We build automated cells that load machining and washing lines, and we make the handling equipment in our own workshop. Heavy castings are now moved by one hoist that serves the whole line, so machines stand idle. We need an overhead gantry robot with two tools that work independently above the same area. While one is parked at its own end, the other must cover the rest. We build 40 a year.

The hall is dry, at 5 to 40 °C, with metal dust in the air. The robot runs two shifts. Pallet trucks cross beneath the fixed frame and enter from both long sides. If power fails, no load may drop. The control cabinet is supplied separately, with a safety controller. Our longest mill travel is 1,000 mm, and we can't grind gear teeth.

Grippers mount to ISO 9409-1-160-6-M10, located by the 100 mm inner pilot and a 10 mm pin. They need 24 V, signals and air at 6 bar.

| Need | Target or limit |
|---|---|
| Payload of each tool, gripper included | 200 kg |
| Area of each tool, other one parked | 3.0 × 2.2 m |
| Vertical stroke | 600 mm |
| Speed, horizontal / vertical | 2.2 / 0.9 m/s |
| Repeatability at the tool | 0.1 mm |
| Space, with everything moving | 6.8 × 4.8 m, 3.8 m high |
| Clear height under the fixed frame | 1,900 mm |
| Unbroken opening in each long side | 3.8 m |
| Mass without payload | 5,000 kg |
| Supply | 400 V three-phase, 21 kW |
| Build cost without cabinet | €90,000 |

# The design

**Two tools over one floor**

Two complete gantries side by side would keep the tools apart, but a second pair of runway tubes alone adds 2 × 5.84 m × 83 kg/m = 970 kg. That takes a 4,300 kg machine over the 5,000 kg limit. So two bridges share one pair of runways, and each carries one carriage with one vertical ram. The price is that each bridge limits the other's travel.

A middle column would stiffen each runway, but would cut the 3.8 m side opening in two. Four columns stay, 4,980 mm apart, with 4,314 mm clear between their floor pads. The runways' undersides lie at 2,100 mm.

**What the beams must carry**

A loaded carriage weighs about 420 kg and a complete loaded bridge about 1,000 kg. With the carriage at one end, a truck carries (290 + 0.86 × 420) kg × 9.81 = 6.4 kN.

All four beams are 228.6 mm square steel tube with a 12.7 mm wall, I about 8.1 × 10⁷ mm⁴. A loaded carriage in mid-bridge gives 4,120 × 3,430³ / (48 × 210,000 × 8.1 × 10⁷) = 0.2 mm. The same sum for a truck in mid-runway gives about 1 mm. This is the weak side of four columns, and I return to it below.

The columns use the same outside size with a 9.5 mm wall. Both bridges accelerating at 2 m/s² put 1,000 N into each column, which as a plain tube from the floor up would sway about 0.3 mm at rack height. The foot widens to a 935 × 646 mm base on four levelling screws. Jack screws at the column heads set the runways' span.

**Straight tracks from short pieces**

Recirculating guides would be compact, but long precision rails at four beams cost more than the budget invites. I use track rollers on hardened rails 800 mm long, which suit the 1,000 mm mill. Flat strips are welded to the beams, which are then stress-relieved. Only then are the strips' seats and shoulders machined in line, one strip at a time within the mill's travel, so the rails don't depend on the tube's straightness.

The rails are 100Cr6, milled, induction hardened and ground. Rollers sit on pins with 0.5 mm eccentricity, clamped by square caps, so play is set from outside. Acetal wipers with oiled felts clean the open tracks.

The right trucks are guided closely. The left ones have 1.5 mm of float each way, so they don't fight small errors in the span.

**Moving a bridge without racking it**

Belts would need a separate loop for each bridge on each side. Racks can be shared, so both bridges use the same module 3 rack on each runway's inner face.

Two motors per bridge would need two more servo channels. For cost, one motor in the middle drives both trucks through equal torque tubes, 50.8 mm in diameter with a 3.2 mm wall. At half the peak torque, 52 N m, each 1,310 mm tube twists by about 0.1 mm at the pinion's rim. Split clamp couplings are tightened after the bridge is squared.

**One gearbox for six axes**

A worm gearbox with 60 mm centres serves every axis: 240 a year of one housing. The worm sets are bought, since we can't grind them. Housings are milled from aluminium bar; covers and shafts are turned.

With a 20-tooth pinion, one turn is 188.5 mm. At 4,000 rpm and 5:1, bridges and carriages reach 2.5 m/s. The bridge motor gives 23 × 5 × 0.9 / 0.03 = 3,450 N at peak; 1,000 kg at 2 m/s² with friction needs about 2,300 N. The carriage motor gives 2,400 N; 420 kg at 3 m/s² needs about 1,400 N.

The ram and payload weigh 2,570 N. At 5:1 an 11 N m motor would lift only 1,650 N continuously, so the lift uses 10:1: 3,190 N rated, 6,670 N peak, and 1.0 m/s at 3,200 rpm. Accelerating upward at 3 m/s² takes 3,360 N.

These worms can be driven backwards. A 22 N m spring-applied brake therefore holds 22 × 10 / 0.03 = 7,300 N, 2.8 times the load.

The lift pinion overhangs. At peak the tooth force is 6,670 / cos 20° = 7,100 N, so its 36 mm neck sees 7,100 × 104.5 mm = 742 N m, or 162 MPa. A 30 mm neck would see 280 MPa. The pinion shafts are case-hardened 16MnCr5.

**A ram beside its beam**

The ram stands 282 mm ahead of the beam's middle, so it can pass the beam. Its load twists the carriage: 2,570 N × 193 mm over side rollers 278 mm apart gives 1.8 kN, shared by two rollers. Cylindrical roller bearings on the rails' edges carry the weight.

The carriage needs machined seats on six sides. A welded one would need the same milling after stress relief, and 80 a year justify a pattern. It is sand cast in A356 with cored rooms, 18 mm general walls and 1° draft. The trucks are grey iron, parted on the outer face of their wall.

The ram is a 140 mm aluminium extrusion with a 12 mm wall and hardened tracks on its back. Its bore takes the tool's cable and hose. The turned flange has the specified gripper face.

**Ends of travel**

Buffers stand at all ends, and two posts keep the bridges apart. The safety controller must slow an axis to 250 mm/s before contact: ½ × 1,000 × 0.25² = 31 J for a bridge, about 33 J with its motor's rotor. A stop block near the ram's top keeps it from dropping out. An inductive switch detects overtravel of the ram.

**Cables and service**

Chains in outboard trays feed the bridges; others feed carriages and rams. The chains to the bridges and carriages have a 120 mm bend radius, eight times the 15 mm motor cable. Leads unplug behind the fixed end of each X and Y chain, so a chain can be changed alone. A lubricator on each bridge feeds its four pinions. Roller units withdraw through their own bores.

**Order of assembly**

Columns are levelled and anchored, then the runways are bolted on. Each carriage is run onto its bridge before the trucks close the ends. The bridges roll onto the runways, the end stops follow, and the rams are fed up from below. Rollers, pinions and squareness are set before the bridges' trays and the chains go on.

**Check against the brief**

- Payload: drives and brakes are sized for 200 kg; a load test is still due.
- Power failure: missed while each lift relies on a single brake, which holds 2.8 times the load and is still to be tested. Before release, each ram needs a second spring-applied brake, acting directly between carriage and ram, and a sensor of the ram's own speed that trips it, since the motor's encoder doesn't see a broken worm or pinion. Then no failed brake, worm or pinion can drop the ram; size, room and cost are still to be worked out.
- Area and stroke: met, with 3.53 × 2.47 m and 702 mm between buffer contacts, for 3.0 × 2.2 m and 600 mm. The overtravel switch trips about 10 mm before either ram buffer.
- Speed: met, at 2.5 and 1.0 m/s away from the slow zones, for 2.2 and 0.9 m/s.
- Repeatability: missed when the other bridge moves. Its truck can lower the shared runway by about 0.8 mm under the first bridge's truck. In mid-runway, with its carriage central and 4,900 N on each truck, it also tilts a bridge that stands at the columns: a lowered tool, 1,200 mm below the rails, swings by 4,900 × 4,980² / (16 × 210,000 × 8.1 × 10⁷) × 1,200 = 0.5 mm. The control must correct all three axes of a tool for the positions of all six and for both payloads, since 200 kg alone makes up 0.2 mm of the 0.8 mm. A test must show that the rest stays within 0.1 mm in every direction, since the motors' encoders don't see gear play, the couplings' twist or the frame's sway. The hall's 5 to 40 °C matter too: between pinion and tool face, a lowered ram grows by about 0.03 mm per °C, and 3 m of runway by about as much. The correction therefore needs the temperatures of rams and frame, for which the model has no sensors yet.
- Space: met, at 6.14 × 4.36 m and 3.35 m high, within 6.8 × 4.8 × 3.8 m. At the rear stop, the rear bridge's chain loop stands about 304 mm past its tray. The bend takes up 136 mm of that; the other 168 mm are lower run, which would hang free. The left runway's rear tray bar is therefore a plate 225 mm long, which carries this run to 174 mm past the tray.
- Clear height and side opening: met, with 2,100 and 4,314 mm, for 1,900 and 3,800 mm. Raised tool faces hang lower, at about 1,820 mm, so the fence switches must stop all axes before a pallet truck enters. Its path past the rams is still to be agreed with the buyer.
- Mass: met by estimate, 4,300 kg of 5,000 kg; to be weighed.
- Supply: to be tested. The motors' rated shaft powers add up to 20.8 kW, so with losses all six at rated power would draw more than 21 kW; the real duty must stay below that. All six accelerating at full speed would need 2 × (2,300 × 2.5 + 1,400 × 2.5 + 3,360 × 1.0) W = 25 kW even before losses, so the control lowers the accelerations, never the braking, whenever the joint draw would pass 20 kW, which may lengthen the cycle.
- Gripper interface: met by the inner pilot, pin and six threads. A socket block in each ram brings 24 V, signals and the 6 bar air line; whether they suffice depends on the grippers' current and air flow, which the buyer must name. Each gripper must itself hold its load without power or air.
- Two-shift life: to be tested, above all the worm wheels and open tracks.
- Cost: not costed; parts, castings and hours must be priced before release. The single bridge motor, short rails and common gearbox serve it.

A bridge needs 1.56 m to stop from full speed at 2 m/s². The safety controller therefore keeps the sum of both bridges' stopping distances below the gap between them. This gap is 3.53 m at most, so two that set off toward each other from their own ends at 2 m/s² reach only about 1.9 m/s before they must brake.

The model still has only one brake per lift, and it lacks the rams' speed sensors, the temperature sensors and the control function for tool correction.

design.py (build123d, millimetres) builds the pieces and their assembly, and ends with product, the parts list, where each made piece names the folder of its shop programs. Part 1 of 4:

FILE: design.py
"""Two-bridge area gantry: four columns, two runways, two bridges, each with a carriage and a ram.

The bridges run along y (axes X1, X2), the carriages along x (Y1, Y2) and the rams along z (Z1, Z2).
"""
import math
from collections import defaultdict
from functools import cache
from typing import NamedTuple

from build123d import *


PX, NX, PY, NY, PZ, NZ = (1, 0, 0), (-1, 0, 0), (0, 1, 0), (0, -1, 0), (0, 0, 1), (0, 0, -1)
BOTH = (-1, 1)
ON_FLOOR = (Align.CENTER, Align.CENTER, Align.MIN)

# Frame
SPAN, COLUMN_PITCH = 3600, 4980
TUBE, TUBE_R = 228.6, 22
BEAM_WALL, COLUMN_WALL, SEAT_T = 12.7, 9.525, 3  # walls, and what is left of a welded strip under a rail or rack
HALF, SEAT = TUBE / 2, TUBE / 2 + SEAT_T
RUNWAY_Z, RUNWAY_Y, RUNWAY_L = 2100, -210, 5840  # underside, middle, length
RUNWAY_TOP = RUNWAY_Z + TUBE
BRIDGE_Z, BRIDGE_L = 2265, 3240

# Column: +x points to the middle of the machine
PAD_D, PAD_T, LEVEL_AF, LEVEL_HEX_T, LEVEL_L, ANCHOR_L = 80, 15, 41.275, 12, 80, 135
BASE_Z, BASE_T, BASE_SIZE, BASE_R, BASE_IN = 30, 25.4, (935, 646), 30, 98
LEVEL_PITCH = (875, 586)
FOOT_T, FOOT_LOW, FOOT_HIGH = 7.94, (417, 302, 54), (108, 108, 10)  # inside: half length, half width, corner cut
NECK_Z, COLLAR_Z, NECK_T, NECK_SIZE, DUCT_D = 929, 1875, 9.53, 244, 120
HEAD_SIZE, HEAD_T, HEAD_BOLTS = (290, 450), 19.05, (172, 400)
GUSSET_W, GUSSET_H, GUSSET_ANGLE, GUSSET_WALL = 127, 170, 30, 6.35
HATCH_UP, HATCH_OPENING, HATCH_SIZE, HATCH_SCREWS, COVER_T = 140, (170, 150), (220, 205), 178, 2.66
JACK = (19.05, 50.8, 47)
RUNWAY_WASHER = (13, 30, 6)
PLUG_X, PLUG_H, EARTH_X = 250, 115, 140

# Tracks and racks
TRACK_L, SCREW_PITCH = 800, 100
RAIL_H, RAIL_HEAD, RAIL_W, RAIL_FOOT, RAIL_SCREW, RAIL_SUNK = 30, 20, 50, 8, 26, 3
RAIL_TOP, RAIL_EDGE = SEAT_T + RAIL_H, RAIL_W - RAIL_HEAD / 2  # over the beam's face; from the head's middle to the foot's edge
X_RAIL, X_RAILS, Y_RAIL, Y_RAILS = 85, 7, -89, 4  # head's place off the beam's middle; lengths in a run
MODULE, PINION_TEETH, PINION_W, BACKLASH = 3, 20, 20, 0.1  # straight teeth
TOOTH_PITCH, PINION_R = math.pi * MODULE, MODULE * PINION_TEETH / 2
RACK_L = 84 * TOOTH_PITCH
RACK_H, RACK_W, RACK_SCREW = 31.5, 17, 16
RACK_BACK = RACK_H - MODULE  # from the pitch line
X_PITCH_Z, STRIP_T, STRIP_DROP = -79, 16, 10  # from the runway's top; the hold-down strip under the rack, and its edge below the pitch line
X_PINION_Z = X_PITCH_Z - PINION_R
RACK_SEAT_UP = 5  # a bridge's rack seat begins so far over the pitch line, clear of the pinion
OVERHANG, PINION_GAP = 117.5, 2  # a Y or Z pinion's middle from its gearbox, and its face from beam or ram
MESH_TRAVEL, MESH_SCREW = 1, (6, 20)  # each way, by which a set screw moves an X or Y pinion in its rack
ROLL_GAP, ECCENTRIC = 0.03, 0.5
FLOAT = 1.5  # each way, of the left truck across its rail
BALL_FIT, TAPER_FIT, SLIP = 0.01, 0.02, 0.02  # interference of the ground bearing seats, k5 and m5, and the play of keyed seats

# Trays and chains
TRAY_L, TRAY_PITCH, TRAY_H, TRAY_FLOOR, TRAY_T, TRAY_W = 1160, 1165, 70, 45, 1.9, 155
TRAY_SCREW, TRAY_JOINT, TRAY_SLOT, TRAY_SLOT_Z = 42, 14, (24, 7), 46
BAR, REAR_BAR_L = (TRAY_W, 50.8, 19.05), 225  # the left runway's rear bar is longer
X_TRAY, Y_TRAY, Y_TRAY_Z = 87, 506, 133
LADDER_Y, LADDER_SIZE, RUNG_PITCH, RUNG_W, LADDER_RAIL = 329, (2970, 158), 50, 7, 15
CANTILEVER_X, CANTILEVER_SCREW = (-1365, -500, 100, 665, 1265), 32
LADDER_T, PLATE_T, BRACKET_T = 3.04, 4.76, 6.35  # a bracket is as thick as the M6 threads in it
BRACKET_BEND = BRACKET_T + 9  # outside radius
GLIDE, GLIDE_RAMP, GLIDE_AT, GLIDE_SCREWS = (440, 31.75, 20), (40, 8), (63.5, 355), 210
LEAD_X, LEAD_HOLES, LEAD_CIRCLE, BUSH_D, OIL_WAY_D = X_TRAY - 12, range(310, 521, 35), 70, 25, 4.5
LEAD_PLUG, LEAD_PLUG_AT, LEAD_PLUG_ENDS = (104, 30), 100, (110, 190)  # section; its screws and its ends, behind a chain's fixed end
BRIDGE_EARTH = (1560, 1520), 70  # two lugs at either end of the bridge beam's back: x, z

# End truck: x outward from its inner face, y from its middle, z from the runway's top
TRUCK_Y, TRUCK_END, TRUCK_WALL, TRUCK_REACH, TRUCK_TOP, TRUCK_UNDER, TRUCK_BOTTOM = -67, 445, 30, 165, 113, 38, -195
TRUCK_RAIL = SPAN / 2 - X_RAIL - BRIDGE_L / 2
TRUCK_RACK = SPAN / 2 - HALF - STRIP_T - BRIDGE_L / 2  # the rack's back
CARRY_Y, GUIDE_Y, CORED_D = 378, 283, 38
STOCK, DRAFT = 3, 1
END_PLATE, END_PLATE_T, END_PLATE_R, END_BOLTS, END_DOWELS = 224, 22, 20, (140, 120), 70
X_BUFFER, STOP_T, STOP_Y = (56, 31), 50.8, 2838
X_PLATE_SIZE, X_PLATE_IN, X_PLATE_Y, X_PLATE_SCREWS = (228, 600), 127, {1: 310, -1: 200}, (200, 260)
TRUCK_OIL = (203, -88)  # y, z
BLOCK_FLAT, EYE_Y, EYE_Z = (88, 107), 226, 94  # x and z of the flat over each carrying roller; the threads for lifting eyes
LOCK_HOLES = {10: [(-425, 2), (425, 2)], 12: [(-135, -110)], 6: [(-104, -141)]}  # by thread: y, z; for the transport locks
X_PLATE_SPARES = (45, 117, 189), 235

# Carriage: from the bridge beam's middle, x from the ram's
WING_X, WING_Z, WING_FRONT, PANEL_FRONT, PANEL_Z = 314, 209, -162, -190, (-118, 128)
TOWER_X, TOWER_Z, TOWER_FRONT, TOWER_BACK = 164, (-337, 347), -277, -80
PARTING, WEB_BACK, LUG_X, LUG_Z, LUG_BACK = -145, -137, 146, 152, -25
CAST_WALL, LUG_T, BOSS_T = 18, 46, 32
SLOT_FLOOR, SLOT_STEP, SLOT_WIDE, SLOT_NARROW = -152, -216, 101, 76
EDGE_X, SIDE_X = 275, 210
Z_EDGE, Z_SIDE, Z_MIDDLE = 307, 264, 5
LEDGE = ((-150, -80), -325, (185, 215))
ARM_X, ARM_BOSS_Z, ARM_SCREWS = 178, 295, ((-132, 309), (-100, 309), (-116, 333))
SHELF_Z, SHELF_W, SHELF_FLANGE = 249, 180, 40
GUARD_Y, GUARD_Z, GUARD_FLANGE, GUARD_SLEEVE = 37, (306, 607), 55, 24
SWITCH_AT, SWITCH_NOSE, WING_SEAT, PINION_WAY = (128, 24), 28, 63, 76
CARRIAGE_EARTH, TOWER_OIL, WEB_OIL = (-138, 200), {"Y": (-98, 240), "Z": (-98, 283)}, (-60, 36)  # x, z

# Ram: from its own axis, z from the bridge beam's middle
RAM, RAM_WALL, RAM_CORNER, RAM_WEB, RAM_PORT, RAM_Y, RAM_Z = 140, 12, 6, 24, 51, -282, (-575, 848)
WINDOW, WINDOW_Z = (88, 235, 16), -408
Z_TRACK_L, Z_TRACK_W, Z_TRACK_T, Z_TRACK_EDGE = 75 * TOOTH_PITCH, 63, 20, 96
Z_TRACK_Y = RAM_Y + RAM / 2 + Z_TRACK_T / 2
Z_TRACK_BACK = Z_TRACK_W - MODULE  # from the pitch line to the running edge
DRIVE_OFF = PINION_GAP + PINION_W / 2 + OVERHANG
Y_DRIVE, Z_DRIVE = (-194, -HALF - DRIVE_OFF, 15), (Z_TRACK_BACK - Z_TRACK_EDGE + PINION_R, RAM_Y + RAM / 2 + DRIVE_OFF, 235)  # middle of each gearbox's mounting face
Z_TRACK_FROM = Z_DRIVE[2] - 85 * TOOTH_PITCH
Z_TRACK_LINE, TRACK_DOWEL, TRACK_DOWEL_IN = RAM_PORT + 3, (6, 24), 8  # screws and dowels, off the ram's middle
KEY_BLOCK, KEY_SINK = (60, 19.05, 25.4), 4
STOP_BLOCK, STOP_BLOCK_AT = (38.1, 44.45, 31.75), (-29, 779)
Z_CHAIN_X, Z_CHAIN_R, Z_CHAIN_TOP, Z_CHAIN_ENDS = 175, 80, 880, (490, 622)
RAM_INLET, TOOL_SOCKET_Z = (-20, 780), WINDOW_Z - 70
Z_TRIPS, Z_TRIP_D = (-185, 517), 40  # the overtravel switch loses the ram's side over these holes, from about 10 before each buffer on

# Worm gearbox: z out of its mounting face, the worm along y, the motor at +y
CENTRES, BOX_X, BOX_HALF, BOX_T, CHAMBER_D, WORM_BORE = 60, (-112, 78), 75, 110, 100, 52
BOX_BOLTS = [(x, 62 * s) for x in (-99, 65) for s in BOTH]
FIN_PITCH, FIN_GAP, FIN_DEPTH, FIN_END, FINS = 12, 6.35, 14, -76, 8
COVER_D, COVER_FLANGE, COVER_CIRCLE, COVER_SCREWS = 136, 12, 120, 12
WORM_MODULE, WHEEL_TEETH, WHEEL_W, WORM_L, WORM_PLAY = 2.5, 30, 24, 52, 0.3
WORM_D = {5: 38.6, 10: 44}  # pitch diameter by ratio
BELL_D, BELL_L, BELL_CIRCLE, MOTOR_PLATE, MOTOR_PLATE_T = 78, 58, 65, 100, 13
MOTOR_PILOT, MOTOR_CIRCLE, MOTOR_SHAFT = 95, 115, (19, 40)
COUPLING, COUPLING_HUB, COUPLING_AT, COUPLING_KEY = (40, 50), 17, 9, (6, 6, 16)
EFFICIENCY = {5: 0.9, 10: 0.87}  # by ratio
STUB, HUB_L, HUB_D, STAR_L, HUB_SLIT = 30, 35, 65, 20, 1  # the line shaft's ends and couplings
X_DRIVE, X_DRIVE_T = -BOX_T / 2, 25.4  # the gearbox lies in the middle, so both torque tubes are alike
X_SHAFT_Y = TRUCK_Y + GUIDE_Y
X_SHAFT_Z = RUNWAY_TOP + X_PINION_Z - BRIDGE_Z
TORQUE_TUBE = (50.8, 3.175)

BRIDGE_Y = [RUNWAY_Y - X_SHAFT_Y + teeth * TOOTH_PITCH for teeth in (-154, 173)]
CARRIAGE_X = [teeth * TOOTH_PITCH - Y_DRIVE[0] for teeth in (53, -76)]

# Metric screws: pitch, clearance hole, head diameter, key
METRIC = {3: (0.5, 3.4, 5.5, 2.5), 4: (0.7, 4.5, 7, 3), 5: (0.8, 5.5, 8.5, 4), 6: (1, 6.6, 10, 5), 8: (1.25, 9, 13, 6),
          10: (1.5, 11, 16, 8), 12: (1.75, 13.5, 18, 10), 16: (2, 17.5, 24, 14), 30: (2, 32, 46, 0)}


class Roller(NamedTuple):
    """A track roller on an eccentric pin; reach runs from the cap's seat to the roller's middle."""
    d: float
    bore: float
    width: float
    body: float
    reach: float
    cap: float
    screws: float
    m: int


ROLLERS = {"Ram": Roller(35, 12, 15.9, 37, 72, 48, 37, 5), "Guide": Roller(40, 15, 15.9, 42, 66, 58, 45, 6), "Edge": Roller(40, 17, 21, 42, 70, 58, 45, 6),
           "Hold-down": Roller(40, 15, 15.9, 42, 42, 58, 45, 6), "Carrying": Roller(62, 25, 20.6, 64, 50, 80, 64, 6)}
CAP_T, CAP_GAP, COLLAR_T = 7.94, 0.2, 4
CIRCLIPS = {12: (11.5, 1), 15: (14.3, 1), 17: (16.2, 1), 25: (23.9, 1.2), 30: (28.6, 1.5)}  # DIN 471, by shaft: groove diameter, thickness


class Motor(NamedTuple):
    """A servo motor: its body, its torques in N m, its speed, and the ratio of the worm that it drives."""
    width: float
    length: float
    rated: float
    peak: float
    brake: float
    rpm: int
    ratio: int


MOTORS = {"Bridge": Motor(112, 215, 11, 23, 22, 4000, 5), "Travel": Motor(96, 150, 5, 16, 13, 4000, 5), "Lift": Motor(112, 215, 11, 23, 22, 3200, 10)}


# ---------------------------------------------------------------- features

class Holes(NamedTuple):
    """Like holes. way points out of their mouths; they are cut from `over` above the mouth."""
    points: list
    way: tuple
    d: float
    depth: float
    kind: str = "drill"  # drill, tap, ream, bore, or mouth: only the chamfer at a bore's far end
    blind: bool = False
    recess: tuple = ()  # counterbore: diameter, depth
    sink: float = 0  # countersink's diameter
    over: float = 0


class Seat(NamedTuple):
    """A milled flat or pocket: its floor's middle, the way it faces, size along and across `along`, corner radius, height."""
    at: tuple
    way: tuple
    along: tuple
    size: tuple
    r: float
    over: float


class Round(NamedTuple):
    """A turned piece about z: (diameter, length) steps from z0 upward, outside and inside; grooves are (floor diameter, z, width)."""
    z0: float
    outer: list
    inner: list = []
    grooves: list = []
    chamfer: float = 0.5


def frame(at, way=PZ, along=None):
    return Location(Plane(origin=at, z_dir=way, x_dir=along))


def shifted(points, way, by):
    return [tuple(Vector(p) + Vector(way) * by) for p in points]


def circle(d, count, z=0, start=0):
    return [(d / 2 * math.cos(a), d / 2 * math.sin(a), z) for a in (math.radians(start + 360 * k / count) for k in range(count))]


def grid(w, h, z=0):
    return [(i * w / 2, j * h / 2, z) for i in BOTH for j in BOTH]


def placed(place, points):
    return [tuple((place * Pos(p)).position) for p in points]


def row(length):
    """Screw stations along a track."""
    count = round(length / SCREW_PITCH)
    return [length * (k + 0.5) / count for k in range(count)]


def butted(length, count):
    """Where each of `count` lengths begins, in a run about its middle."""
    return [(k - count / 2) * length for k in range(count)]


def stations(length, count):
    return [start + s for start in butted(length, count) for s in row(length)]


def clearance(points, way, m, depth, sunk=0):
    return Holes(points, way, METRIC[m][1], depth, recess=(METRIC[m][2] + 1, sunk) if sunk else ())


def tapped(points, way, m, depth, blind=True, over=0):
    return Holes(points, way, m, depth, "tap", blind, over=over)


def core_d(m):
    return round(m - METRIC[m][0] + 0.01, 1)


def drilled_depth(h):
    """How deep the drill's full diameter goes."""
    return h.depth + (3 * METRIC[h.d][0] if h.kind == "tap" else 2 if h.kind == "ream" else 0) * h.blind


def revolved(outline):
    with BuildPart() as part:
        with BuildSketch(Plane.XZ):
            Polygon(*outline, align=None)
        revolve(axis=Axis.Z)
    return part.part


@cache
def hole_tool(h):
    r, top = h.d / 2, h.over
    mouth = [(r, top)]
    if h.recess:
        mouth = [(h.recess[0] / 2, top), (h.recess[0] / 2, -h.recess[1]), (r, -h.recess[1])]
    elif h.sink:
        mouth = [(h.sink / 2, 0), (r, r - h.sink / 2)]
    floor = [(r, -h.depth), (0, -h.depth)]
    if h.blind and h.kind != "bore":
        tip, deep = {"tap": lambda: core_d(h.d), "ream": lambda: h.d - 0.3, "drill": lambda: h.d}[h.kind]() / 2, drilled_depth(h)
        floor = [(r, -h.depth), *([(tip, -h.depth), (tip, -deep)] if tip < r else []), (0, -deep - tip / math.tan(math.radians(59)))]
    return revolved([(0, top), *mouth, *floor])


def drill(holes):
    """Cuts the holes in the piece that is being built."""
    tools = [frame(p, h.way) * hole_tool(h._replace(points=(), way=())) for h in holes for p in h.points]
    if tools:
        add(tools, mode=Mode.SUBTRACT)


def seat_tool(s):
    with BuildPart() as tool:
        with BuildSketch(Plane(origin=s.at, z_dir=s.way, x_dir=s.along)):
            if s.r < min(s.size) / 2:
                RectangleRounded(*s.size, s.r)
            elif s.size[0] > s.size[1]:
                SlotOverall(*s.size)
            else:
                Circle(s.r)
        extrude(amount=s.over)
    return tool.part


def mill(seats):
    """Cuts the seats in the piece that is being built."""
    if seats:
        add([seat_tool(s) for s in seats], mode=Mode.SUBTRACT)


def contour(z0, steps, chamfer, inside=False):
    """The (radius, z) line of a row of steps, with every outer corner chamfered."""
    line, z, lean = [], z0, 1 if inside else -1
    for k, (d, length) in enumerate(steps):
        r = d / 2
        before, after = [not 0 <= j < len(steps) or lean * (steps[j][0] - d) > 2 * chamfer for j in (k - 1, k + 1)]
        line += [(r + lean * chamfer, z), (r, z + chamfer)] if before and d else [(r, z)]
        z += length
        line += [(r, z - chamfer), (r + lean * chamfer, z)] if after and d else [(r, z)]
        line = [p for j, p in enumerate(line) if j == 0 or p != line[j - 1]]
    return line


def turn(shape):
    """Revolves a turned piece into the piece that is being built."""
    inner = contour(shape.z0, shape.inner or [(0, sum(l for _, l in shape.outer))], shape.chamfer, True)
    with BuildSketch(Plane.XZ) as section:
        Polygon(*contour(shape.z0, shape.outer, shape.chamfer), *inner[::-1], align=None)
        for d, z, width in shape.grooves:
            with Locations((d / 2, z)):
                Rectangle(5, width, align=Align.MIN, mode=Mode.SUBTRACT)
    revolve(section.sketch, axis=Axis.Z)


def turned(shape, holes=(), seats=()):
    with BuildPart() as part:
        turn(shape)
        mill(seats)
        drill(holes)
    return part.part


def flange(start, out, up, length, leg, t=BRACKET_T, r=BRACKET_BEND):
    """Folds a flange at a web's edge, outside radius r. start lies on the web's outer face, where the bend begins;
    the flange rises to `leg` along `up`, and runs along out x up."""
    plane = Plane(origin=start, x_dir=out, z_dir=Vector(out).cross(Vector(up)))
    with BuildSketch(plane) as section:
        with Locations((0, r)):
            Circle(r)
            Circle(r - t, mode=Mode.SUBTRACT)
        Rectangle(r, r, align=Align.MIN, mode=Mode.INTERSECT)
        with Locations((r - t, r)):
            Rectangle(t, leg - r, align=Align.MIN)
    extrude(section.sketch, amount=length, dir=plane.z_dir)


def outline(points, r=0):
    with BuildSketch() as face:
        Polygon(*points, align=None)
        if r:
            fillet(face.vertices(), r)
    flat = face.sketch.face()
    return flat if flat.normal_at().Z > 0 else -flat


def patch(xs, ys, r=8):
    return outline([(xs[0], ys[0]), (xs[1], ys[0]), (xs[1], ys[1]), (xs[0], ys[1])], r)


def drafted(plane, face, depth):
    """Adds a part of a casting that stands on the parting plane."""
    extrude(plane * face, amount=depth, taper=DRAFT)


def plate(size, t, r, holes=()):
    with BuildPart() as part:
        with BuildSketch():
            RectangleRounded(*size, r) if r else Rectangle(*size)
        extrude(amount=t)
        drill(holes)
    return part.part


def tube_section(wall):
    with BuildSketch() as section:
        RectangleRounded(TUBE, TUBE, TUBE_R)
        RectangleRounded(TUBE - 2 * wall, TUBE - 2 * wall, TUBE_R - wall, mode=Mode.SUBTRACT)
    return section.sketch


def gear_face(module, teeth):
    """Involute teeth of 20 degrees, seen along the axis, with a tooth on +x."""
    pitch_r, pressure = module * teeth / 2, math.radians(20)
    base, root, tip = pitch_r * math.cos(pressure), pitch_r - 1.25 * module, pitch_r + module
    involute = lambda a: math.tan(a) - a
    half = lambda r: math.pi / 2 / teeth - BACKLASH / 2 / pitch_r + involute(pressure) - involute(math.acos(min(base / r, 1)))
    at = lambda r, a: (r * math.cos(a), r * math.sin(a))
    low = max(base, root)
    flank = [low + (tip - low) * f for f in (0, 0.1, 0.3, 0.6, 1)]
    with BuildSketch() as face:
        with BuildLine():
            for k in range(teeth):
                a, step = 2 * math.pi * k / teeth, 2 * math.pi / teeth
                for s in BOTH:
                    Spline(*[at(r, a + s * half(r)) for r in flank])
                    if base > root:
                        Line(at(root, a + s * half(low)), at(low, a + s * half(low)))
                ThreePointArc(at(tip, a - half(tip)), at(tip, a), at(tip, a + half(tip)))
                ThreePointArc(at(root, a + half(low)), at(root, a + step / 2), at(root, a + step - half(low)))
        make_face()
    return face.sketch.face()


def rack_outline(length, back):
    """A rack along x with its pitch line on y = 0 and its teeth toward +y; each end lies in the middle of a gap."""
    slope, root = math.tan(math.radians(20)), -1.25 * MODULE
    half = lambda y: TOOTH_PITCH / 4 - BACKLASH / 2 - y * slope
    teeth = [(TOOTH_PITCH * (k + 0.5) + s * half(y), y) for k in range(round(length / TOOTH_PITCH)) for s, y in ((-1, root), (-1, MODULE), (1, MODULE), (1, root))]
    return outline([(0, -back), (length, -back), (length, root), *teeth[::-1], (0, root)])


def keyseat(d, z, length, width=8, depth=4):
    """DIN 6885 keyseat on the +x side of a shaft."""
    return Seat((d / 2 - depth, 0, z), PX, PZ, (length, width), width / 2, depth + 1)


def keyway(width, to, z0, z1, turn=0):
    """DIN 6885 keyway, broached through a hub."""
    with BuildSketch(Plane.XY.offset(z0)) as section:
        Rectangle(to, width, rotation=turn, align=(Align.MIN, Align.CENTER))
    extrude(section.sketch, amount=z1 - z0, mode=Mode.SUBTRACT)


# ---------------------------------------------------------------- column

BASE_TOP, HEAD_Z = BASE_Z + BASE_T, RUNWAY_Z - HEAD_T
PLUG_SCREWS = [(PLUG_X + x, y, BASE_T) for x, y, _ in grid(45, 132)]  # surface housing of size 24 B
BASE_HOLES = [tapped(grid(*LEVEL_PITCH, BASE_T), PZ, 30, BASE_T, False), tapped(PLUG_SCREWS, PZ, 5, 10), tapped([(EARTH_X, 0, BASE_T)], PZ, 6, 12)]
HEAD_HOLES = [Holes(grid(*HEAD_BOLTS, HEAD_T), PZ, 17.5, HEAD_T)]  # wide for M12, so that the jack screw can set the span
JACK_SCREW = (JACK[0], 0, JACK[2] - 12)
JACK_HOLES = [tapped([JACK_SCREW], PX, 12, JACK[0], False)]
PAD = Round(0, [(PAD_D, PAD_T - 5), (56, 5)], [(18, PAD_T)], chamfer=1)
LEVELLER = Round(LEVEL_HEX_T, [(27, 4), (30, LEVEL_L - LEVEL_HEX_T - 4)], chamfer=1.4)  # M30 x 2, with its thread relief


def duct(t, x=0):
    return Holes([(x, 0, t)], PZ, DUCT_D, t)  # cable way


def make_base_plate():
    return plate(BASE_SIZE, BASE_T, BASE_R, [duct(BASE_T), *BASE_HOLES])


def foot_corners(sizes, x, z):
    a, b, cut = sizes
    return [Vector(x + i, j, z) for i, j in ((cut - a, -b), (a - cut, -b), (a, cut - b), (a, b - cut), (a - cut, b), (cut - a, b), (-a, b - cut), (-a, cut - b))]


@cache
def foot_side(k):
    """The inner face of the foot's k-th plate, from the front round by the inner side: its plane and its outline there."""
    low, high = foot_corners(FOOT_LOW, BASE_IN, BASE_TOP), foot_corners(FOOT_HIGH, 0, NECK_Z)
    a, b, c, d = low[k], low[(k + 1) % 8], high[(k + 1) % 8], high[k]
    plane = Plane(origin=(a + b) / 2, x_dir=b - a, z_dir=(b - a).cross(d - a))
    short = 1 - FOOT_T * plane.z_dir.Z / (NECK_Z - BASE_TOP)
    return plane, [tuple(plane.to_local_coords(p))[:2] for p in (a, b, b + (c - b) * short, a + (d - a) * short)]


HATCH_POINTS = [(0, HATCH_UP + s * HATCH_SCREWS / 2, FOOT_T) for s in BOTH]
HATCH_HOLES = [tapped(HATCH_POINTS, PZ, 6, FOOT_T, False)]


def foot_plate(k, hatch=False):
    with BuildPart() as part:
        with BuildSketch():
            add(outline(foot_side(k)[1]))
            if hatch:
                with Locations((0, HATCH_UP)):
                    RectangleRounded(*HATCH_OPENING, 15, mode=Mode.SUBTRACT)
        extrude(amount=FOOT_T)
        drill(HATCH_HOLES if hatch else [])
    return part.part


def make_foot_face():
    return foot_plate(0)


def make_foot_inner_corner():
    return foot_plate(1)


def make_foot_inner_side():
    return foot_plate(2, hatch=True)


def make_foot_outer_side():
    return foot_plate(6)


def make_foot_outer_corner():
    return foot_plate(7)


def make_hatch_cover():
    return plate(HATCH_SIZE, COVER_T, 12, [clearance([(0, s * HATCH_SCREWS / 2, COVER_T) for s in BOTH], PZ, 6, COVER_T)])


def make_neck_plate():
    return plate((NECK_SIZE, NECK_SIZE), NECK_T, TUBE_R, [duct(NECK_T)])


def column_tube(length):
    with BuildPart() as part:
        extrude(tube_section(COLUMN_WALL), amount=length)
    return part.part


SHAFT_L, HEAD_TUBE_L = COLLAR_Z - NECK_Z - NECK_T, HEAD_Z - COLLAR_Z - NECK_T


def make_column_shaft():
    return column_tube(SHAFT_L)


def make_head_tube():
    return column_tube(HEAD_TUBE_L)


def make_head_plate():
    return plate(HEAD_SIZE, HEAD_T, 15, [duct(HEAD_T), *HEAD_HOLES])


GUSSET_L = GUSSET_H / math.cos(math.radians(GUSSET_ANGLE))


def make_gusset():
    """A wedge mitred from channel; its back lies along z."""
    a = math.radians(GUSSET_ANGLE)
    with BuildPart() as part:
        with BuildSketch(Plane.YZ):
            Polygon((0, 0), (GUSSET_H * math.sin(a), GUSSET_H * math.cos(a)), (0, GUSSET_L), align=None)
        extrude(amount=GUSSET_W / 2, both=True)
        with Locations((0, GUSSET_WALL, 0)):
            Box(GUSSET_W - 2 * GUSSET_WALL, GUSSET_H, GUSSET_L, align=(Align.CENTER, Align.MIN, Align.MIN), mode=Mode.SUBTRACT)
    return part.part


def make_jack_block():
    with BuildPart() as part:
        Box(*JACK, align=(Align.MIN, Align.CENTER, Align.MIN))
        drill(JACK_HOLES)
    return part.part


def make_floor_pad():
    return turned(PAD)


def make_levelling_screw():
    with BuildPart() as part:
        with BuildSketch():
            RegularPolygon(LEVEL_AF / 2, 6, major_radius=False)
        extrude(amount=LEVEL_HEX_T)
        turn(LEVELLER)
        drill([Holes([(0, 0, LEVEL_L)], PZ, 18, LEVEL_L)])
    return part.part


# ---------------------------------------------------------------- tracks

RAIL_HOLES = [Holes([(x, RAIL_SCREW, RAIL_FOOT) for x in row(TRACK_L)], PZ, 9, RAIL_FOOT, recess=(15.5, RAIL_SUNK))]
RACK_HOLES = [clearance([(x, -RACK_SCREW, RACK_W) for x in row(RACK_L)], PZ, 8, RACK_W, 8.6)]
Z_TRACK_SCREW, Z_DOWELS = Z_TRACK_EDGE - Z_TRACK_LINE - Z_TRACK_BACK, [Z_TRACK_L * k / 7 for k in (1, 6)]
Z_TRACK_HOLES = [clearance([(x, Z_TRACK_SCREW, Z_TRACK_T) for x in row(Z_TRACK_L)], PZ, 8, Z_TRACK_T, 8.6),
                 Holes([(x, Z_TRACK_SCREW, Z_TRACK_T) for x in Z_DOWELS], PZ, TRACK_DOWEL[0], Z_TRACK_T, "ream")]


class Strip(NamedTuple):
    """A flat bar that is welded to a beam. Only then is its seat machined, in line with the others: t thick, up to the shoulder that locates a rail or rack."""
    length: float
    width: float
    bar: float
    t: float
    shoulder: float
    screws: float


RAIL_SEAT = Strip(TRACK_L, 57.15, 6.35, SEAT_T, RAIL_W, RAIL_HEAD / 2 + RAIL_SCREW)
RACK_SEAT = Strip(RACK_L, 31.75, 6.35, SEAT_T, RACK_BACK - RACK_SEAT_UP, RACK_SCREW - RACK_SEAT_UP)
HOLD_DOWN_STRIP = Strip(RACK_L, 50.5, 19.05, STRIP_T, STRIP_DROP + RACK_BACK, STRIP_DROP + RACK_SCREW)


def strip_holes(s):
    return [clearance([(x, s.screws, s.t) for x in row(s.length)], PZ, 8, s.t)]


def seat_strip(s):
    """As long as its rail or rack, not as its beam, since the mill travels 1000"""
    with BuildPart() as part:
        extrude(Plane.YZ * outline([(0, 0), (s.width, 0), (s.width, s.bar), (s.shoulder, s.bar), (s.shoulder, s.t), (0, s.t)]), amount=s.length)
        drill(strip_holes(s))
    return part.part


def make_rail_seat():
    return seat_strip(RAIL_SEAT)


def make_rack_seat():
    return seat_strip(RACK_SEAT)


def make_hold_down_strip():
    """The seat of a runway's rack; the hold-down roller runs under its edge."""
    return seat_strip(HOLD_DOWN_STRIP)


def make_rail():
    """A head for three rollers, and a foot for the screws, whose edge lies against the shoulder of its seat."""
    h = RAIL_HEAD / 2
    with BuildPart() as part:
        extrude(Plane.YZ * outline([(-h, 0), (RAIL_EDGE, 0), (RAIL_EDGE, RAIL_FOOT), (h, RAIL_FOOT), (h, RAIL_H), (-h, RAIL_H)]), amount=TRACK_L)
        drill(RAIL_HOLES)
    return part.part


def make_rack():
    with BuildPart() as part:
        extrude(rack_outline(RACK_L, RACK_BACK), amount=RACK_W)
        drill(RACK_HOLES)
    return part.part


def make_ram_track():
    with BuildPart() as part:
        extrude(patch((0, Z_TRACK_L), (-Z_TRACK_BACK, MODULE), 0), amount=Z_TRACK_T)
        drill(Z_TRACK_HOLES)
    return part.part


def make_ram_rack():
    with BuildPart() as part:
        extrude(rack_outline(Z_TRACK_L, Z_TRACK_BACK), amount=Z_TRACK_T)
        drill(Z_TRACK_HOLES)
    return part.part


# ---------------------------------------------------------------- runway: from the middle of its top face, +x outward

X_TRAYS = [k * TRAY_PITCH for k in range(-2, 3)]
X_BARS = [*X_TRAYS, *[y + TRAY_PITCH / 2 for y in X_TRAYS[:-1]], *[s * (2.5 * TRAY_PITCH - 2 * TRAY_JOINT) for s in BOTH]]
BAR_BOLTS = (-25, -5)
CAP_SCREWS = [(i * (TUBE - BEAM_WALL) / 2, j * 85, 0) for i in BOTH for j in BOTH]
STOP_OUTLINE = [(80, 0), (80, 42), (62, 56), (-20, 56), (-42, 22), (-42, -92), (0, -92), (0, 0)]  # from the beam's inner top corner
STOP_TOP, STOP_SIDE = [(x, 56) for x in (32, 53)], [(-42, z) for z in (-48, -74)]
STOP_BUFFER = (X_BUFFER[0] + BRIDGE_L / 2 - SPAN / 2 + HALF, X_BUFFER[1])
STOP_HOLES = [clearance([(*p, STOP_T / 2) for p in STOP_TOP], PY, 10, 56, 22), clearance([(*p, STOP_T / 2) for p in STOP_SIDE], NX, 10, 42, 8),
              tapped([(*STOP_BUFFER, STOP_T)], PZ, 10, STOP_T, False)]
COLUMN_Y = [s * (c * COLUMN_PITCH / 2 - RUNWAY_Y) for c in BOTH for s in BOTH]  # drilled for either hand
LEAD_INLETS = [(x, y - COLUMN_PITCH / 2 - RUNWAY_Y) for x, y, _ in sorted(circle(LEAD_CIRCLE, len(LEAD_HOLES)), key=lambda p: p[1])]  # over the front column
RUNWAY_HOLES = [
    tapped([(RAIL_SCREW - X_RAIL, y, 0) for y in stations(TRACK_L, X_RAILS)], PZ, 8, BEAM_WALL, False),
    tapped([(-HALF, y, X_PITCH_Z + RACK_SCREW) for y in stations(RACK_L, X_RAILS)], NX, 8, BEAM_WALL, False),
    tapped([(X_TRAY + x, y, 0) for x in BAR_BOLTS for y in (*X_BARS, -LEAD_PLUG_AT, LEAD_PLUG_AT)], PZ, 6, BEAM_WALL, False),
    tapped([(x - HALF, s * (STOP_Y + STOP_T / 2), 0) for x, _ in STOP_TOP for s in BOTH], PZ, 10, BEAM_WALL, False),
    tapped([(-HALF, s * (STOP_Y + STOP_T / 2), z) for _, z in STOP_SIDE for s in BOTH], NX, 10, BEAM_WALL, False),
    tapped([(x, c + y, -TUBE) for c in COLUMN_Y for x, y, _ in grid(*HEAD_BOLTS)], NZ, 12, BEAM_WALL, False),
    *[tapped([(x, s * RUNWAY_L / 2, z - HALF) for x, z, _ in CAP_SCREWS], (0, s, 0), 5, 12) for s in BOTH],
    Holes([(LEAD_X, s * y, 0) for y in LEAD_HOLES for s in BOTH], PZ, BUSH_D, BEAM_WALL),  # cable ways
    Holes([(s * x, s * y, -TUBE) for x, y in LEAD_INLETS for s in BOTH], NZ, BUSH_D, BEAM_WALL)]  # cable ways


def make_runway_beam():
    """With its strips welded on, it is stress-relieved and straightened to 2 mm; their 3 mm of stock take up the rest."""
    with BuildPart() as part:
        extrude(Plane.XZ * Pos(0, -HALF) * tube_section(BEAM_WALL), amount=RUNWAY_L / 2, both=True)
        drill(RUNWAY_HOLES)
    return part.part


def make_end_cap():
    return plate((TUBE, TUBE), COVER_T, 14, [clearance(shifted(CAP_SCREWS, PZ, COVER_T), PZ, 5, COVER_T)])


def stop_face():
    with BuildSketch() as face:
        Polygon(*STOP_OUTLINE, align=None)
        fillet(face.vertices().sort_by_distance((0, 0, 0))[0], 12)
    return face.sketch


def make_stop_bracket():
    with BuildPart() as part:
        extrude(stop_face(), amount=STOP_T, dir=PZ)
        drill(STOP_HOLES)
    return part.part


# ---------------------------------------------------------------- trays

BAR_SCREWS = {y: [(s * TRAY_SCREW, y, BAR[2]) for s in BOTH] for y in (-TRAY_JOINT, 0, TRAY_JOINT)}
BAR_HOLES = [tapped([p for ps in BAR_SCREWS.values() for p in ps], PZ, 6, BAR[2], False), clearance([(x, 0, BAR[2]) for x in BAR_BOLTS], PZ, 6, BAR[2], 6.6)]


def make_tray_bar():
    return plate(BAR[:2], BAR[2], 0, BAR_HOLES)


def make_rear_tray_bar():
    """Reaches past the left runway's end, under the lower run of the rear bridge's chain."""
    with BuildPart() as part:
        extrude(patch((-BAR[0] / 2, BAR[0] / 2), (BAR[1] / 2 - REAR_BAR_L, BAR[1] / 2), 0), amount=BAR[2])
        drill(BAR_HOLES)
    return part.part


def make_tray_side():
    """One side of an open-floored chain tray, along y; the tray's middle is x = 0."""
    t, slots = TRAY_T, [k * SCREW_PITCH for k in range(-5, 6)]
    with BuildPart() as part:
        with BuildSketch():
            add(patch((TRAY_W / 2 - TRAY_FLOOR, TRAY_W / 2 - 2 * t), (-TRAY_L / 2, TRAY_L / 2), 0))
            with Locations(*[(TRAY_SCREW, y) for y in slots]):
                SlotOverall(*TRAY_SLOT, rotation=90, mode=Mode.SUBTRACT)
        extrude(amount=t)
        flange((TRAY_W / 2 - 2 * t, TRAY_L / 2, 0), PX, PZ, TRAY_L, TRAY_H, t, 2 * t)
        with BuildSketch(Plane.YZ.offset(TRAY_W / 2)):
            with Locations(*[(y, TRAY_SLOT_Z) for y in slots]):
                SlotOverall(TRAY_SLOT[0], 10)
        extrude(amount=-t, mode=Mode.SUBTRACT)
        drill([clearance([(TRAY_SCREW, s * (TRAY_PITCH / 2 - TRAY_JOINT), t) for s in BOTH], PZ, 6, t),
               clearance([(GLIDE_AT[0], s * GLIDE_AT[1] + j * GLIDE_SCREWS / 2, t) for s in BOTH for j in BOTH], PZ, 6, t)])
    return part.part


GLIDE_HOLES = [tapped([(s * GLIDE_SCREWS / 2, 0, GLIDE[2] / 2) for s in BOTH], NY, 6, 17)]


def make_glide_rail():
    """Carries a chain's upper run behind the fixed end, where no lower run lies"""
    (length, height, t), (ramp, drop) = GLIDE, GLIDE_RAMP
    half = [(length / 2, 0), (length / 2, height - drop), (length / 2 - ramp, height)]
    with BuildPart() as part:
        extrude(outline([*half, *[(-x, y) for x, y in half[::-1]]]), amount=t)
        drill(GLIDE_HOLES)
    return part.part


LADDER_RAILS = [LADDER_Y + s * (LADDER_SIZE[1] - LADDER_RAIL) / 2 for s in BOTH]


def make_ladder():
    with BuildPart() as part:
        with BuildSketch():
            RectangleRounded(*LADDER_SIZE, 4)
            with GridLocations(RUNG_PITCH, 0, LADDER_SIZE[0] // RUNG_PITCH, 1):
                RectangleRounded(RUNG_PITCH - RUNG_W, LADDER_SIZE[1] - 2 * LADDER_RAIL, 2, mode=Mode.SUBTRACT)
        extrude(amount=LADDER_T)
        drill([clearance([(x, y - LADDER_Y, LADDER_T) for x in CANTILEVER_X for y in LADDER_RAILS], PZ, 6, LADDER_T)])
    return part.part


CANTILEVER_FOOT, CANTILEVER_TOP, CANTILEVER_LEG = (-15, 85), (240, 590), 50
CANTILEVER_BOLTS = [(0, HALF + BRACKET_T, z) for z in (5, 65)]
CANTILEVER_HOLES = [tapped([(0, y, Y_TRAY_Z) for y in (*LADDER_RAILS, Y_TRAY - TRAY_SCREW, Y_TRAY + TRAY_SCREW)], PZ, 6, BRACKET_T, False)]


def make_cantilever():
    """Carries ladder and tray behind the bridge beam; its screws lie at x = 0."""
    t, x = BRACKET_T, CANTILEVER_SCREW
    root, top = HALF + BRACKET_BEND, Y_TRAY_Z - BRACKET_BEND
    with BuildPart() as part:
        with BuildSketch(Plane.YZ.offset(x)):
            add(outline([(root, CANTILEVER_FOOT[0]), (root + 11, CANTILEVER_FOOT[0]), (370, 75), (CANTILEVER_TOP[1], 100), (CANTILEVER_TOP[1], top),
                         (CANTILEVER_TOP[0], top), (CANTILEVER_TOP[0], top - 7), (root + 11, CANTILEVER_FOOT[1]), (root, CANTILEVER_FOOT[1])]))
            for window in ([(205, 28), (290, 62), (240, 102)], [(308, 70), (396, 104), (266, 104)]):
                add(outline(window, 5), mode=Mode.SUBTRACT)
        extrude(amount=-t)
        flange((x, root, CANTILEVER_FOOT[1]), NY, NX, CANTILEVER_FOOT[1] - CANTILEVER_FOOT[0], CANTILEVER_LEG)
        flange((x, CANTILEVER_TOP[1], top), PZ, NX, CANTILEVER_TOP[1] - CANTILEVER_TOP[0], CANTILEVER_LEG)
        drill([clearance(CANTILEVER_BOLTS, PY, 8, t), *CANTILEVER_HOLES])
    return part.part


# The X chain's plate: x outward from its inner edge, y from its middle, underside on z = 0
X_PLATE_CHAIN = SPAN / 2 + X_TRAY - BRIDGE_L / 2 - X_PLATE_IN
X_PLATE_BOLT_X, X_PLATE_CHAIN_Y, LUBE_X, LUBE_SCREWS = 18, 270, 25, 76
X_PLATE_HOLES = [tapped([(X_PLATE_CHAIN + i * TRAY_SCREW, j * X_PLATE_CHAIN_Y, BRACKET_T) for i in BOTH for j in BOTH], PZ, 6, BRACKET_T, False),
                 tapped([(LUBE_X, s * LUBE_SCREWS / 2, BRACKET_T) for s in BOTH], PZ, 6, BRACKET_T, False)]


def make_chain_plate():
    t, (w, length) = BRACKET_T, X_PLATE_SIZE
    with BuildPart() as part:
        extrude(patch((0, w - BRACKET_BEND), (-length / 2, length / 2), 0), amount=t)
        flange((w - BRACKET_BEND, -length / 2, t), PX, NZ, length, 38)
        drill([clearance([(X_PLATE_BOLT_X, s * y, t) for y in X_PLATE_SCREWS for s in BOTH], PZ, 8, t), *X_PLATE_HOLES,
               clearance([(x, s * X_PLATE_SPARES[1], t) for x in X_PLATE_SPARES[0] for s in BOTH], PZ, 8, t)])
    return part.part


# ---------------------------------------------------------------- roller units: z out of the cap's seat

def pin_shape(r):
    """Boss, collar and body of a roller pin; the journal below them stands ECCENTRIC off their axis."""
    body = r.reach - r.width / 2 - 3.5
    return Round(-body, [(r.body - 0.02, body), (r.body + 6, COLLAR_T), (r.body - 4, 6)])


def journal_shape(r):
    end, (groove, t) = -r.reach - r.width / 2, CIRCLIPS[r.bore]
    return Round(end - 3.5, [(r.bore + BALL_FIT, r.width + 3.5), (r.bore + 5, 3.5)], grooves=[(groove, end - t - 0.1, t + 0.1)])


def pin_holes(r):
    return [Holes([(s * r.body / 4, 0, COLLAR_T + 6) for s in BOTH], PZ, 4.2, 5, blind=True)]  # for the pin spanner


def roller_pin(r):
    with BuildPart() as part:
        turn(pin_shape(r))
        with Locations((ECCENTRIC, 0, 0)):
            add(turned(journal_shape(r)))
        drill(pin_holes(r))
    return part.part


def cap_holes(r):
    return [Holes([(0, 0, 0)], NZ, r.body - 3, CAP_T, recess=(r.body + 7, COLLAR_T - CAP_GAP)), clearance(grid(r.screws, r.screws), NZ, r.m, CAP_T)]


def roller_cap(r):
    """Clamps the pin's collar once the roller is set; it stays CAP_GAP off its seat."""
    return plate((r.cap, r.cap), CAP_T, 4, cap_holes(r))


def make_ram_roller_pin():
    return roller_pin(ROLLERS["Ram"])


def make_guide_roller_pin():
    return roller_pin(ROLLERS["Guide"])


def make_edge_roller_pin():
    return roller_pin(ROLLERS["Edge"])


def make_hold_down_roller_pin():
    return roller_pin(ROLLERS["Hold-down"])


def make_carrying_roller_pin():
    return roller_pin(ROLLERS["Carrying"])


def make_ram_roller_cap():
    return roller_cap(ROLLERS["Ram"])


def make_guide_roller_cap():
    return roller_cap(ROLLERS["Guide"])


def make_carrying_roller_cap():
    return roller_cap(ROLLERS["Carrying"])


def roller_unit(kind, centre, way, along):
    """Where a roller unit sits: its kind, and a frame on its seat. The eccentric points `along` the track."""
    seat = Vector(centre) + Vector(way) * ROLLERS[kind].reach
    return kind, frame(seat, way, along)


def roller_holes(units, depth=None):
    """The bores and tapped holes that roller units need."""
    holes = []
    for kind, place in units:
        r, way = ROLLERS[kind], tuple(round(v) for v in place.z_axis.direction)
        holes += [Holes([tuple(place.position)], way, r.body, depth or r.reach + r.width / 2 + 6, "bore", True),
                  tapped(placed(place, grid(r.screws, r.screws)), way, r.m, 2 * r.m)]
    return holes


WIPER, WIPER_T, WIPER_SCREWS, WIPER_NIPPLE = (36, (-14, 26)), 10, [(s * 10, 17, 0) for s in BOTH], (0, 7, 10)
FELT, FELT_T, FELT_POCKET, FELT_BITE = (31, 11), 4, 3.5, 0.3  # width and top of the pocket
WIPER_HOLES = [clearance(shifted(WIPER_SCREWS, PZ, WIPER_T), PZ, 5, WIPER_T), tapped([WIPER_NIPPLE], PZ, 6, WIPER_T - FELT_POCKET, False)]
WIPER_POCKET = Seat((0, FELT[1] - FELT[0] / 2, FELT_POCKET), NZ, PX, (FELT[0], FELT[0]), 3, FELT_POCKET)


def straddling(width, top, r, gap):
    """A fork over a track's head, whose running edge lies at y = 0."""
    with BuildSketch() as face:
        add(patch((-width / 2, width / 2), (WIPER[1][0] - 2 * r, top), r))
        add(patch((-width, width), (WIPER[1][0] - 3 * r, WIPER[1][0]), 0), mode=Mode.SUBTRACT)
        add(patch((-RAIL_HEAD / 2 - gap, RAIL_HEAD / 2 + gap), (WIPER[1][0] - r, gap), 0), mode=Mode.SUBTRACT)
    return face.sketch


def wiper_blank():
    with BuildPart() as part:
        extrude(straddling(WIPER[0], WIPER[1][1], 5, FLOAT + 0.5), amount=WIPER_T)
    return part.part


def make_wiper():
    """Clamps the felt to the casting, and leads oil to it from its nipple."""
    with BuildPart() as part:
        add(wiper_blank())
        mill([WIPER_POCKET])
        drill(WIPER_HOLES)
    return part.part


def make_wiper_felt():
    """Soaked in oil, it bears on all three running faces"""
    with BuildPart() as part:
        extrude(straddling(FELT[0] - 0.2, FELT[1] - 0.1, WIPER_POCKET.r, -FELT_BITE), amount=FELT_T)
    return part.part


def wiper_holes(places, over=0):
    return [tapped(placed(p, WIPER_SCREWS), tuple(p.z_axis.direction), 5, 8, over=over) for p in places]


# ---------------------------------------------------------------- bridge: from the middle of its beam

Y_PITCH_Z = Y_DRIVE[2] + PINION_R
BRIDGE_TUBE_L = BRIDGE_L - 2 * END_PLATE_T
BRIDGE_HOLES = [*[tapped([(x, Y_RAIL + RAIL_SCREW, s * HALF) for x in stations(TRACK_L, Y_RAILS)], (0, 0, s), 8, BEAM_WALL, False) for s in BOTH],
                tapped([(x, -HALF, Y_PITCH_Z + RACK_SCREW) for x in stations(RACK_L, Y_RAILS)], NY, 8, BEAM_WALL, False),
                tapped([(x, HALF, z) for x in CANTILEVER_X for _, _, z in CANTILEVER_BOLTS], PY, 8, BEAM_WALL, False),
                tapped([(s * x, HALF, BRIDGE_EARTH[1]) for x in BRIDGE_EARTH[0] for s in BOTH], PY, 6, BEAM_WALL, False)]
DOWELS = [(s * END_DOWELS, 0, END_PLATE_T) for s in BOTH]
END_PLATE_HOLES = [tapped(grid(*END_BOLTS, END_PLATE_T), PZ, 16, END_PLATE_T, False), Holes(DOWELS, PZ, 12, END_PLATE_T, "ream")]
GEAR_PLATE = ((BOX_X[0] - 3, BOX_X[1] + 2), (HALF - X_SHAFT_Y, BOX_HALF + 5))  # in the gearbox's own frame
GEAR_PLATE_HOLES = [Holes([(0, 0, 0)], PZ, COVER_D + 0.1, X_DRIVE_T), tapped([(*p, 0) for p in BOX_BOLTS], PZ, 8, X_DRIVE_T, False)]


def make_bridge_beam():
    """With its strips and plates welded on, it is stress-relieved and straightened to 2 mm."""
    with BuildPart() as part:
        extrude(Plane.YZ * tube_section(BEAM_WALL), amount=BRIDGE_TUBE_L / 2, both=True)
        drill(BRIDGE_HOLES)
    return part.part


def make_bridge_end_plate():
    """Faced after welding, square to the seats and to the bridge's length."""
    return plate((END_PLATE, END_PLATE), END_PLATE_T, END_PLATE_R, END_PLATE_HOLES)


def make_gearbox_plate():
    with BuildPart() as part:
        extrude(patch(*GEAR_PLATE, 3), amount=-X_DRIVE_T)
        drill(GEAR_PLATE_HOLES)
    return part.part


# ---------------------------------------------------------------- end trucks: hand 1 is the right one, -1 the left

GUIDE, CARRYING, EDGE = ROLLERS["Guide"], ROLLERS["Carrying"], ROLLERS["Edge"]
SIDE_OFF, SIDE_IN = (RAIL_HEAD + GUIDE.d) / 2 + ROLL_GAP, GUIDE.width / 2 + 0.3
HOUSING_SEAT, HOUSING_D, HOUSING_FLANGE, HOUSING_SCREWS = 8, 72, 108, circle(90, 4, start=45)
Y_BUFFERS = {1: [(-135, 156), (-172, 70)], -1: [(-20, 160), (-172, 70)]}  # y, z from the bridge beam's middle
TRUCK_BEAM = (-TRUCK_Y, BRIDGE_Z - RUNWAY_TOP)
TRUCK_CROWN = [(130, TRUCK_TOP + STOCK + 2), (245, 97), (322, 97)]
TRUCK_BLOCK = [(332, 112), (424, 112), (TRUCK_END, 70)]
TRUCK_ARCH = [(TRUCK_END, TRUCK_UNDER), (340, TRUCK_UNDER), (322, 44), (245, 44), (210, 76)]
CARRY_Z = RAIL_TOP + CARRYING.d / 2 + ROLL_GAP


def oblong(pilot):
    """Size and radius of a seat in which a pilot slides toward the rack."""
    return (pilot + 0.1 + 2 * MESH_TRAVEL, pilot + 0.1), (pilot + 0.1) / 2

def truck_rollers(hand):
    rail, off = hand * TRUCK_RAIL, SIDE_OFF + FLOAT * (hand < 0)  # the left truck floats: its side rollers stand back from the rail
    return [*[roller_unit("Carrying", (rail, s * CARRY_Y, CARRY_Z), (-hand, 0, 0), PY) for s in BOTH],
            roller_unit("Hold-down", (hand * TRUCK_RACK, -GUIDE_Y, X_PITCH_Z - STRIP_DROP - GUIDE.d / 2 - ROLL_GAP), (-hand, 0, 0), PY),
            *[roller_unit("Guide", (rail + i * off, s * GUIDE_Y, RAIL_TOP - SIDE_IN), PZ, PY) for s in BOTH for i in BOTH]]


def truck_end(hand, end, x, z):
    """A frame on the drafted end face of a truck, with y upward."""
    a = math.radians(DRAFT)
    way = Vector(hand * math.sin(a), end * math.cos(a), 0)
    return frame((hand * x, end * (TRUCK_END - (x - TRUCK_WALL) * math.tan(a)), z), way, Vector(PZ).cross(way))


def truck_wipers(hand):
    return [truck_end(hand, end, TRUCK_RAIL, RAIL_TOP) for end in BOTH]


def housing_place(hand):
    return frame((hand * HOUSING_SEAT, GUIDE_Y, X_PINION_Z), (-hand, 0, 0), PZ)


def mesh_screw(hand):
    """Where the set screw under the pinion's housing bears."""
    return hand * (HOUSING_SEAT + 9), GUIDE_Y, X_PINION_Z - HOUSING_D / 2


def truck_bolts(hand):
    return [(hand * (TRUCK_WALL - 2), TRUCK_BEAM[0] + y, TRUCK_BEAM[1] + z) for y, z, _ in grid(*END_BOLTS)]


def truck_plate_screws(hand):
    return [(hand * (X_PLATE_IN + X_PLATE_BOLT_X), X_PLATE_Y[hand] - y, TRUCK_TOP) for y in X_PLATE_SCREWS]


def truck_buffers(hand):
    return [(0, TRUCK_BEAM[0] + y, TRUCK_BEAM[1] + z) for y, z in Y_BUFFERS[hand]]


def truck_seats(hand):
    inward, units = (-hand, 0, 0), truck_rollers(hand)
    seat = lambda k: tuple(units[k][1].position)
    return [Seat((0, 0, -40), inward, PY, (2 * TRUCK_END + 40, 360), 10, STOCK + 1),
            *[Seat(seat(k), inward, PY, (CARRYING.cap + 24, CARRYING.cap + 4), 10, 50) for k in (0, 1)],
            Seat(seat(2), inward, PY, (80, 146), 12, 12),
            Seat(tuple(housing_place(hand).position), inward, PY, (HOUSING_FLANGE + 4, 146), 12, 9),
            Seat((hand * (TRUCK_WALL + 1), GUIDE_Y, X_PINION_Z), inward, PZ, *oblong(HOUSING_D), TRUCK_WALL + 1 - HOUSING_SEAT),
            *[Seat((hand * TRUCK_RAIL, s * GUIDE_Y, seat(3)[2]), PZ, PY, (GUIDE.cap + 8, 2 * GUIDE.cap + 40), 10, 12) for s in BOTH],
            Seat((hand * 80, 0, TRUCK_TOP), PZ, PY, (340, 200), 10, STOCK + 3),
            *[Seat((hand * BLOCK_FLAT[0], s * CARRY_Y, BLOCK_FLAT[1]), PZ, PY, (130, 66), 8, 6) for s in BOTH],
            *[Seat((hand * TRUCK_RAIL, s * EYE_Y, EYE_Z), PZ, PY, (24, 24), 12, 10) for s in BOTH],
            *[Seat(p, (hand, 0, 0), PY, (28, 28), 14, 3) for p in truck_bolts(hand)],
            *[Seat((hand * 112, y, TRUCK_TOP - 12), PZ, PY, (30, 40), 8, 12) for y in (-8, 110)]]


def truck_holes(hand):
    inward, units, housing = (-hand, 0, 0), truck_rollers(hand), housing_place(hand)
    post, (x, y, z) = truck_end(hand, 1, *X_BUFFER), mesh_screw(hand)
    key_way = z - MESH_SCREW[1] - TRUCK_BOTTOM
    return [*roller_holes(units), *wiper_holes(truck_wipers(hand), 1),
            Holes([(x, y, TRUCK_BOTTOM)], NZ, 8, key_way, blind=True, over=1), tapped([(x, y, z - MESH_SCREW[1])], NZ, MESH_SCREW[0], MESH_SCREW[1] + 1, False, key_way),
            *[tapped([(0, *p) for p in points], inward, m, 1.5 * m) for m, points in LOCK_HOLES.items()], tapped([(hand * TRUCK_RAIL, s * EYE_Y, EYE_Z) for s in BOTH], PZ, 12, 16),
            tapped(placed(housing, HOUSING_SCREWS), inward, 8, TRUCK_WALL - HOUSING_SEAT, False),
            Holes([(0, TRUCK_BEAM[0] + y, TRUCK_BEAM[1]) for y, _, _ in DOWELS], inward, 12, TRUCK_WALL, "ream"),
            clearance([(0, y, z) for _, y, z in truck_bolts(hand)], inward, 16, TRUCK_WALL),
            Holes([(0, *TRUCK_OIL)], inward, OIL_WAY_D, TRUCK_WALL),
            tapped(truck_buffers(hand), inward, 10, 18), tapped(truck_plate_screws(hand), PZ, 8, 16),
            tapped([tuple(post.position)], tuple(post.z_axis.direction), 10, 16, over=1)]


def truck_cores(hand):
    """The carrying rollers' bores are cored right through"""
    return [Solid.make_cylinder(CORED_D / 2, TRUCK_REACH + 40, Plane(origin=(0, s * CARRY_Y, CARRY_Z), z_dir=(hand, 0, 0))) for s in BOTH]


@cache
def truck_blank(hand):
    """A wall beside the runway and a flange over it, parted on the wall's outer face."""
    mirrored = lambda half: [*half, *[(-y, z) for y, z in half[::-1]]]
    out, inward = (Plane(origin=(hand * TRUCK_WALL, 0, 0), x_dir=(0, s * hand, 0), z_dir=(s * hand, 0, 0)) for s in (1, -1))
    reach = TRUCK_REACH - TRUCK_WALL
    with BuildPart() as part:
        drafted(inward, outline(mirrored([*TRUCK_CROWN, (326, 17), (TRUCK_END, 17), (TRUCK_END, -20), (345, TRUCK_BOTTOM)]), 6), TRUCK_WALL + STOCK)
        drafted(out, outline(mirrored([*TRUCK_CROWN, *TRUCK_BLOCK, *TRUCK_ARCH]), 6), reach)
        for s in BOTH:
            drafted(out, patch((s * 326, s * TRUCK_END), (6, 55), 6), 48)
    return part.part


def truck(hand):
    with BuildPart() as part:
        add(truck_blank(hand))
        add(truck_cores(hand), mode=Mode.SUBTRACT)
        mill(truck_seats(hand))
        drill(truck_holes(hand))
    return part.part


def make_right_truck():
    return truck(1)


def make_left_truck():
    return truck(-1)


POST_D, POST_L, STUD_L = 35, 160, 25
BUFFER_POST = Round(0, [(POST_D, POST_L)], chamfer=1)
TOMMY_HOLE = [Holes([(POST_D / 2, 0, POST_L / 2)], PX, 8, POST_D)]


def make_buffer_post():
    """Holds a buffer so far out that one bridge's trays can't reach the other's ram"""
    return turned(BUFFER_POST, [*end_holes(BUFFER_POST, BOTH), *TOMMY_HOLE])


# ---------------------------------------------------------------- carriage

Y_RAIL_TOP, RAM_ROLLER = HALF + RAIL_TOP, ROLLERS["Ram"]
Y_EDGE_ROLLERS = [roller_unit("Edge", (i * EDGE_X, Y_RAIL, k * (Y_RAIL_TOP + EDGE.d / 2 + ROLL_GAP)), NY, PX) for i in BOTH for k in BOTH]
Y_SIDE_ROLLERS = [roller_unit("Guide", (i * SIDE_X, Y_RAIL + j * SIDE_OFF, k * (Y_RAIL_TOP - SIDE_IN)), (0, 0, k), PX) for i in BOTH for k in BOTH for j in BOTH]
Z_EDGE_ROLLERS = [roller_unit("Ram", (i * (Z_TRACK_EDGE + RAM_ROLLER.d / 2 + ROLL_GAP), Z_TRACK_Y, Z_MIDDLE + k * Z_EDGE), NY, PZ) for i in BOTH for k in BOTH]
Z_SIDE_ROLLERS = [roller_unit("Ram", (i * (Z_TRACK_EDGE - 9), Z_TRACK_Y + j * ((Z_TRACK_T + RAM_ROLLER.d) / 2 + ROLL_GAP), Z_MIDDLE + k * Z_SIDE), (i, 0, 0), PZ)
                  for i in BOTH for k in BOTH for j in BOTH]
CARRIAGE_ROLLERS = Y_EDGE_ROLLERS + Y_SIDE_ROLLERS + Z_EDGE_ROLLERS + Z_SIDE_ROLLERS
TOWER_TOP, WING_END, CHEEK_FACE = TOWER_Z[1] - STOCK, WING_X - STOCK, TOWER_FRONT + STOCK
CARRIAGE_WIPERS = [*[frame((i * WING_END, Y_RAIL, k * Y_RAIL_TOP), (i, 0, 0), (0, i * k, 0)) for i in BOTH for k in BOTH],
                   *[frame((i * Z_TRACK_EDGE, Z_TRACK_Y, z - k * STOCK), (0, 0, k), (0, -i * k, 0)) for k, z in zip(BOTH, TOWER_Z) for i in BOTH]]
Y_BOX, Z_BOX = frame(Y_DRIVE, NY, PX), frame(Z_DRIVE, PY, NX)
PILOT_DEPTH, Y_MESH_SCREW = COVER_FLANGE + 3, (Y_DRIVE[0], Y_DRIVE[1] + 8, Y_DRIVE[2] - COVER_D / 2)  # the set screw bears under the gear cover
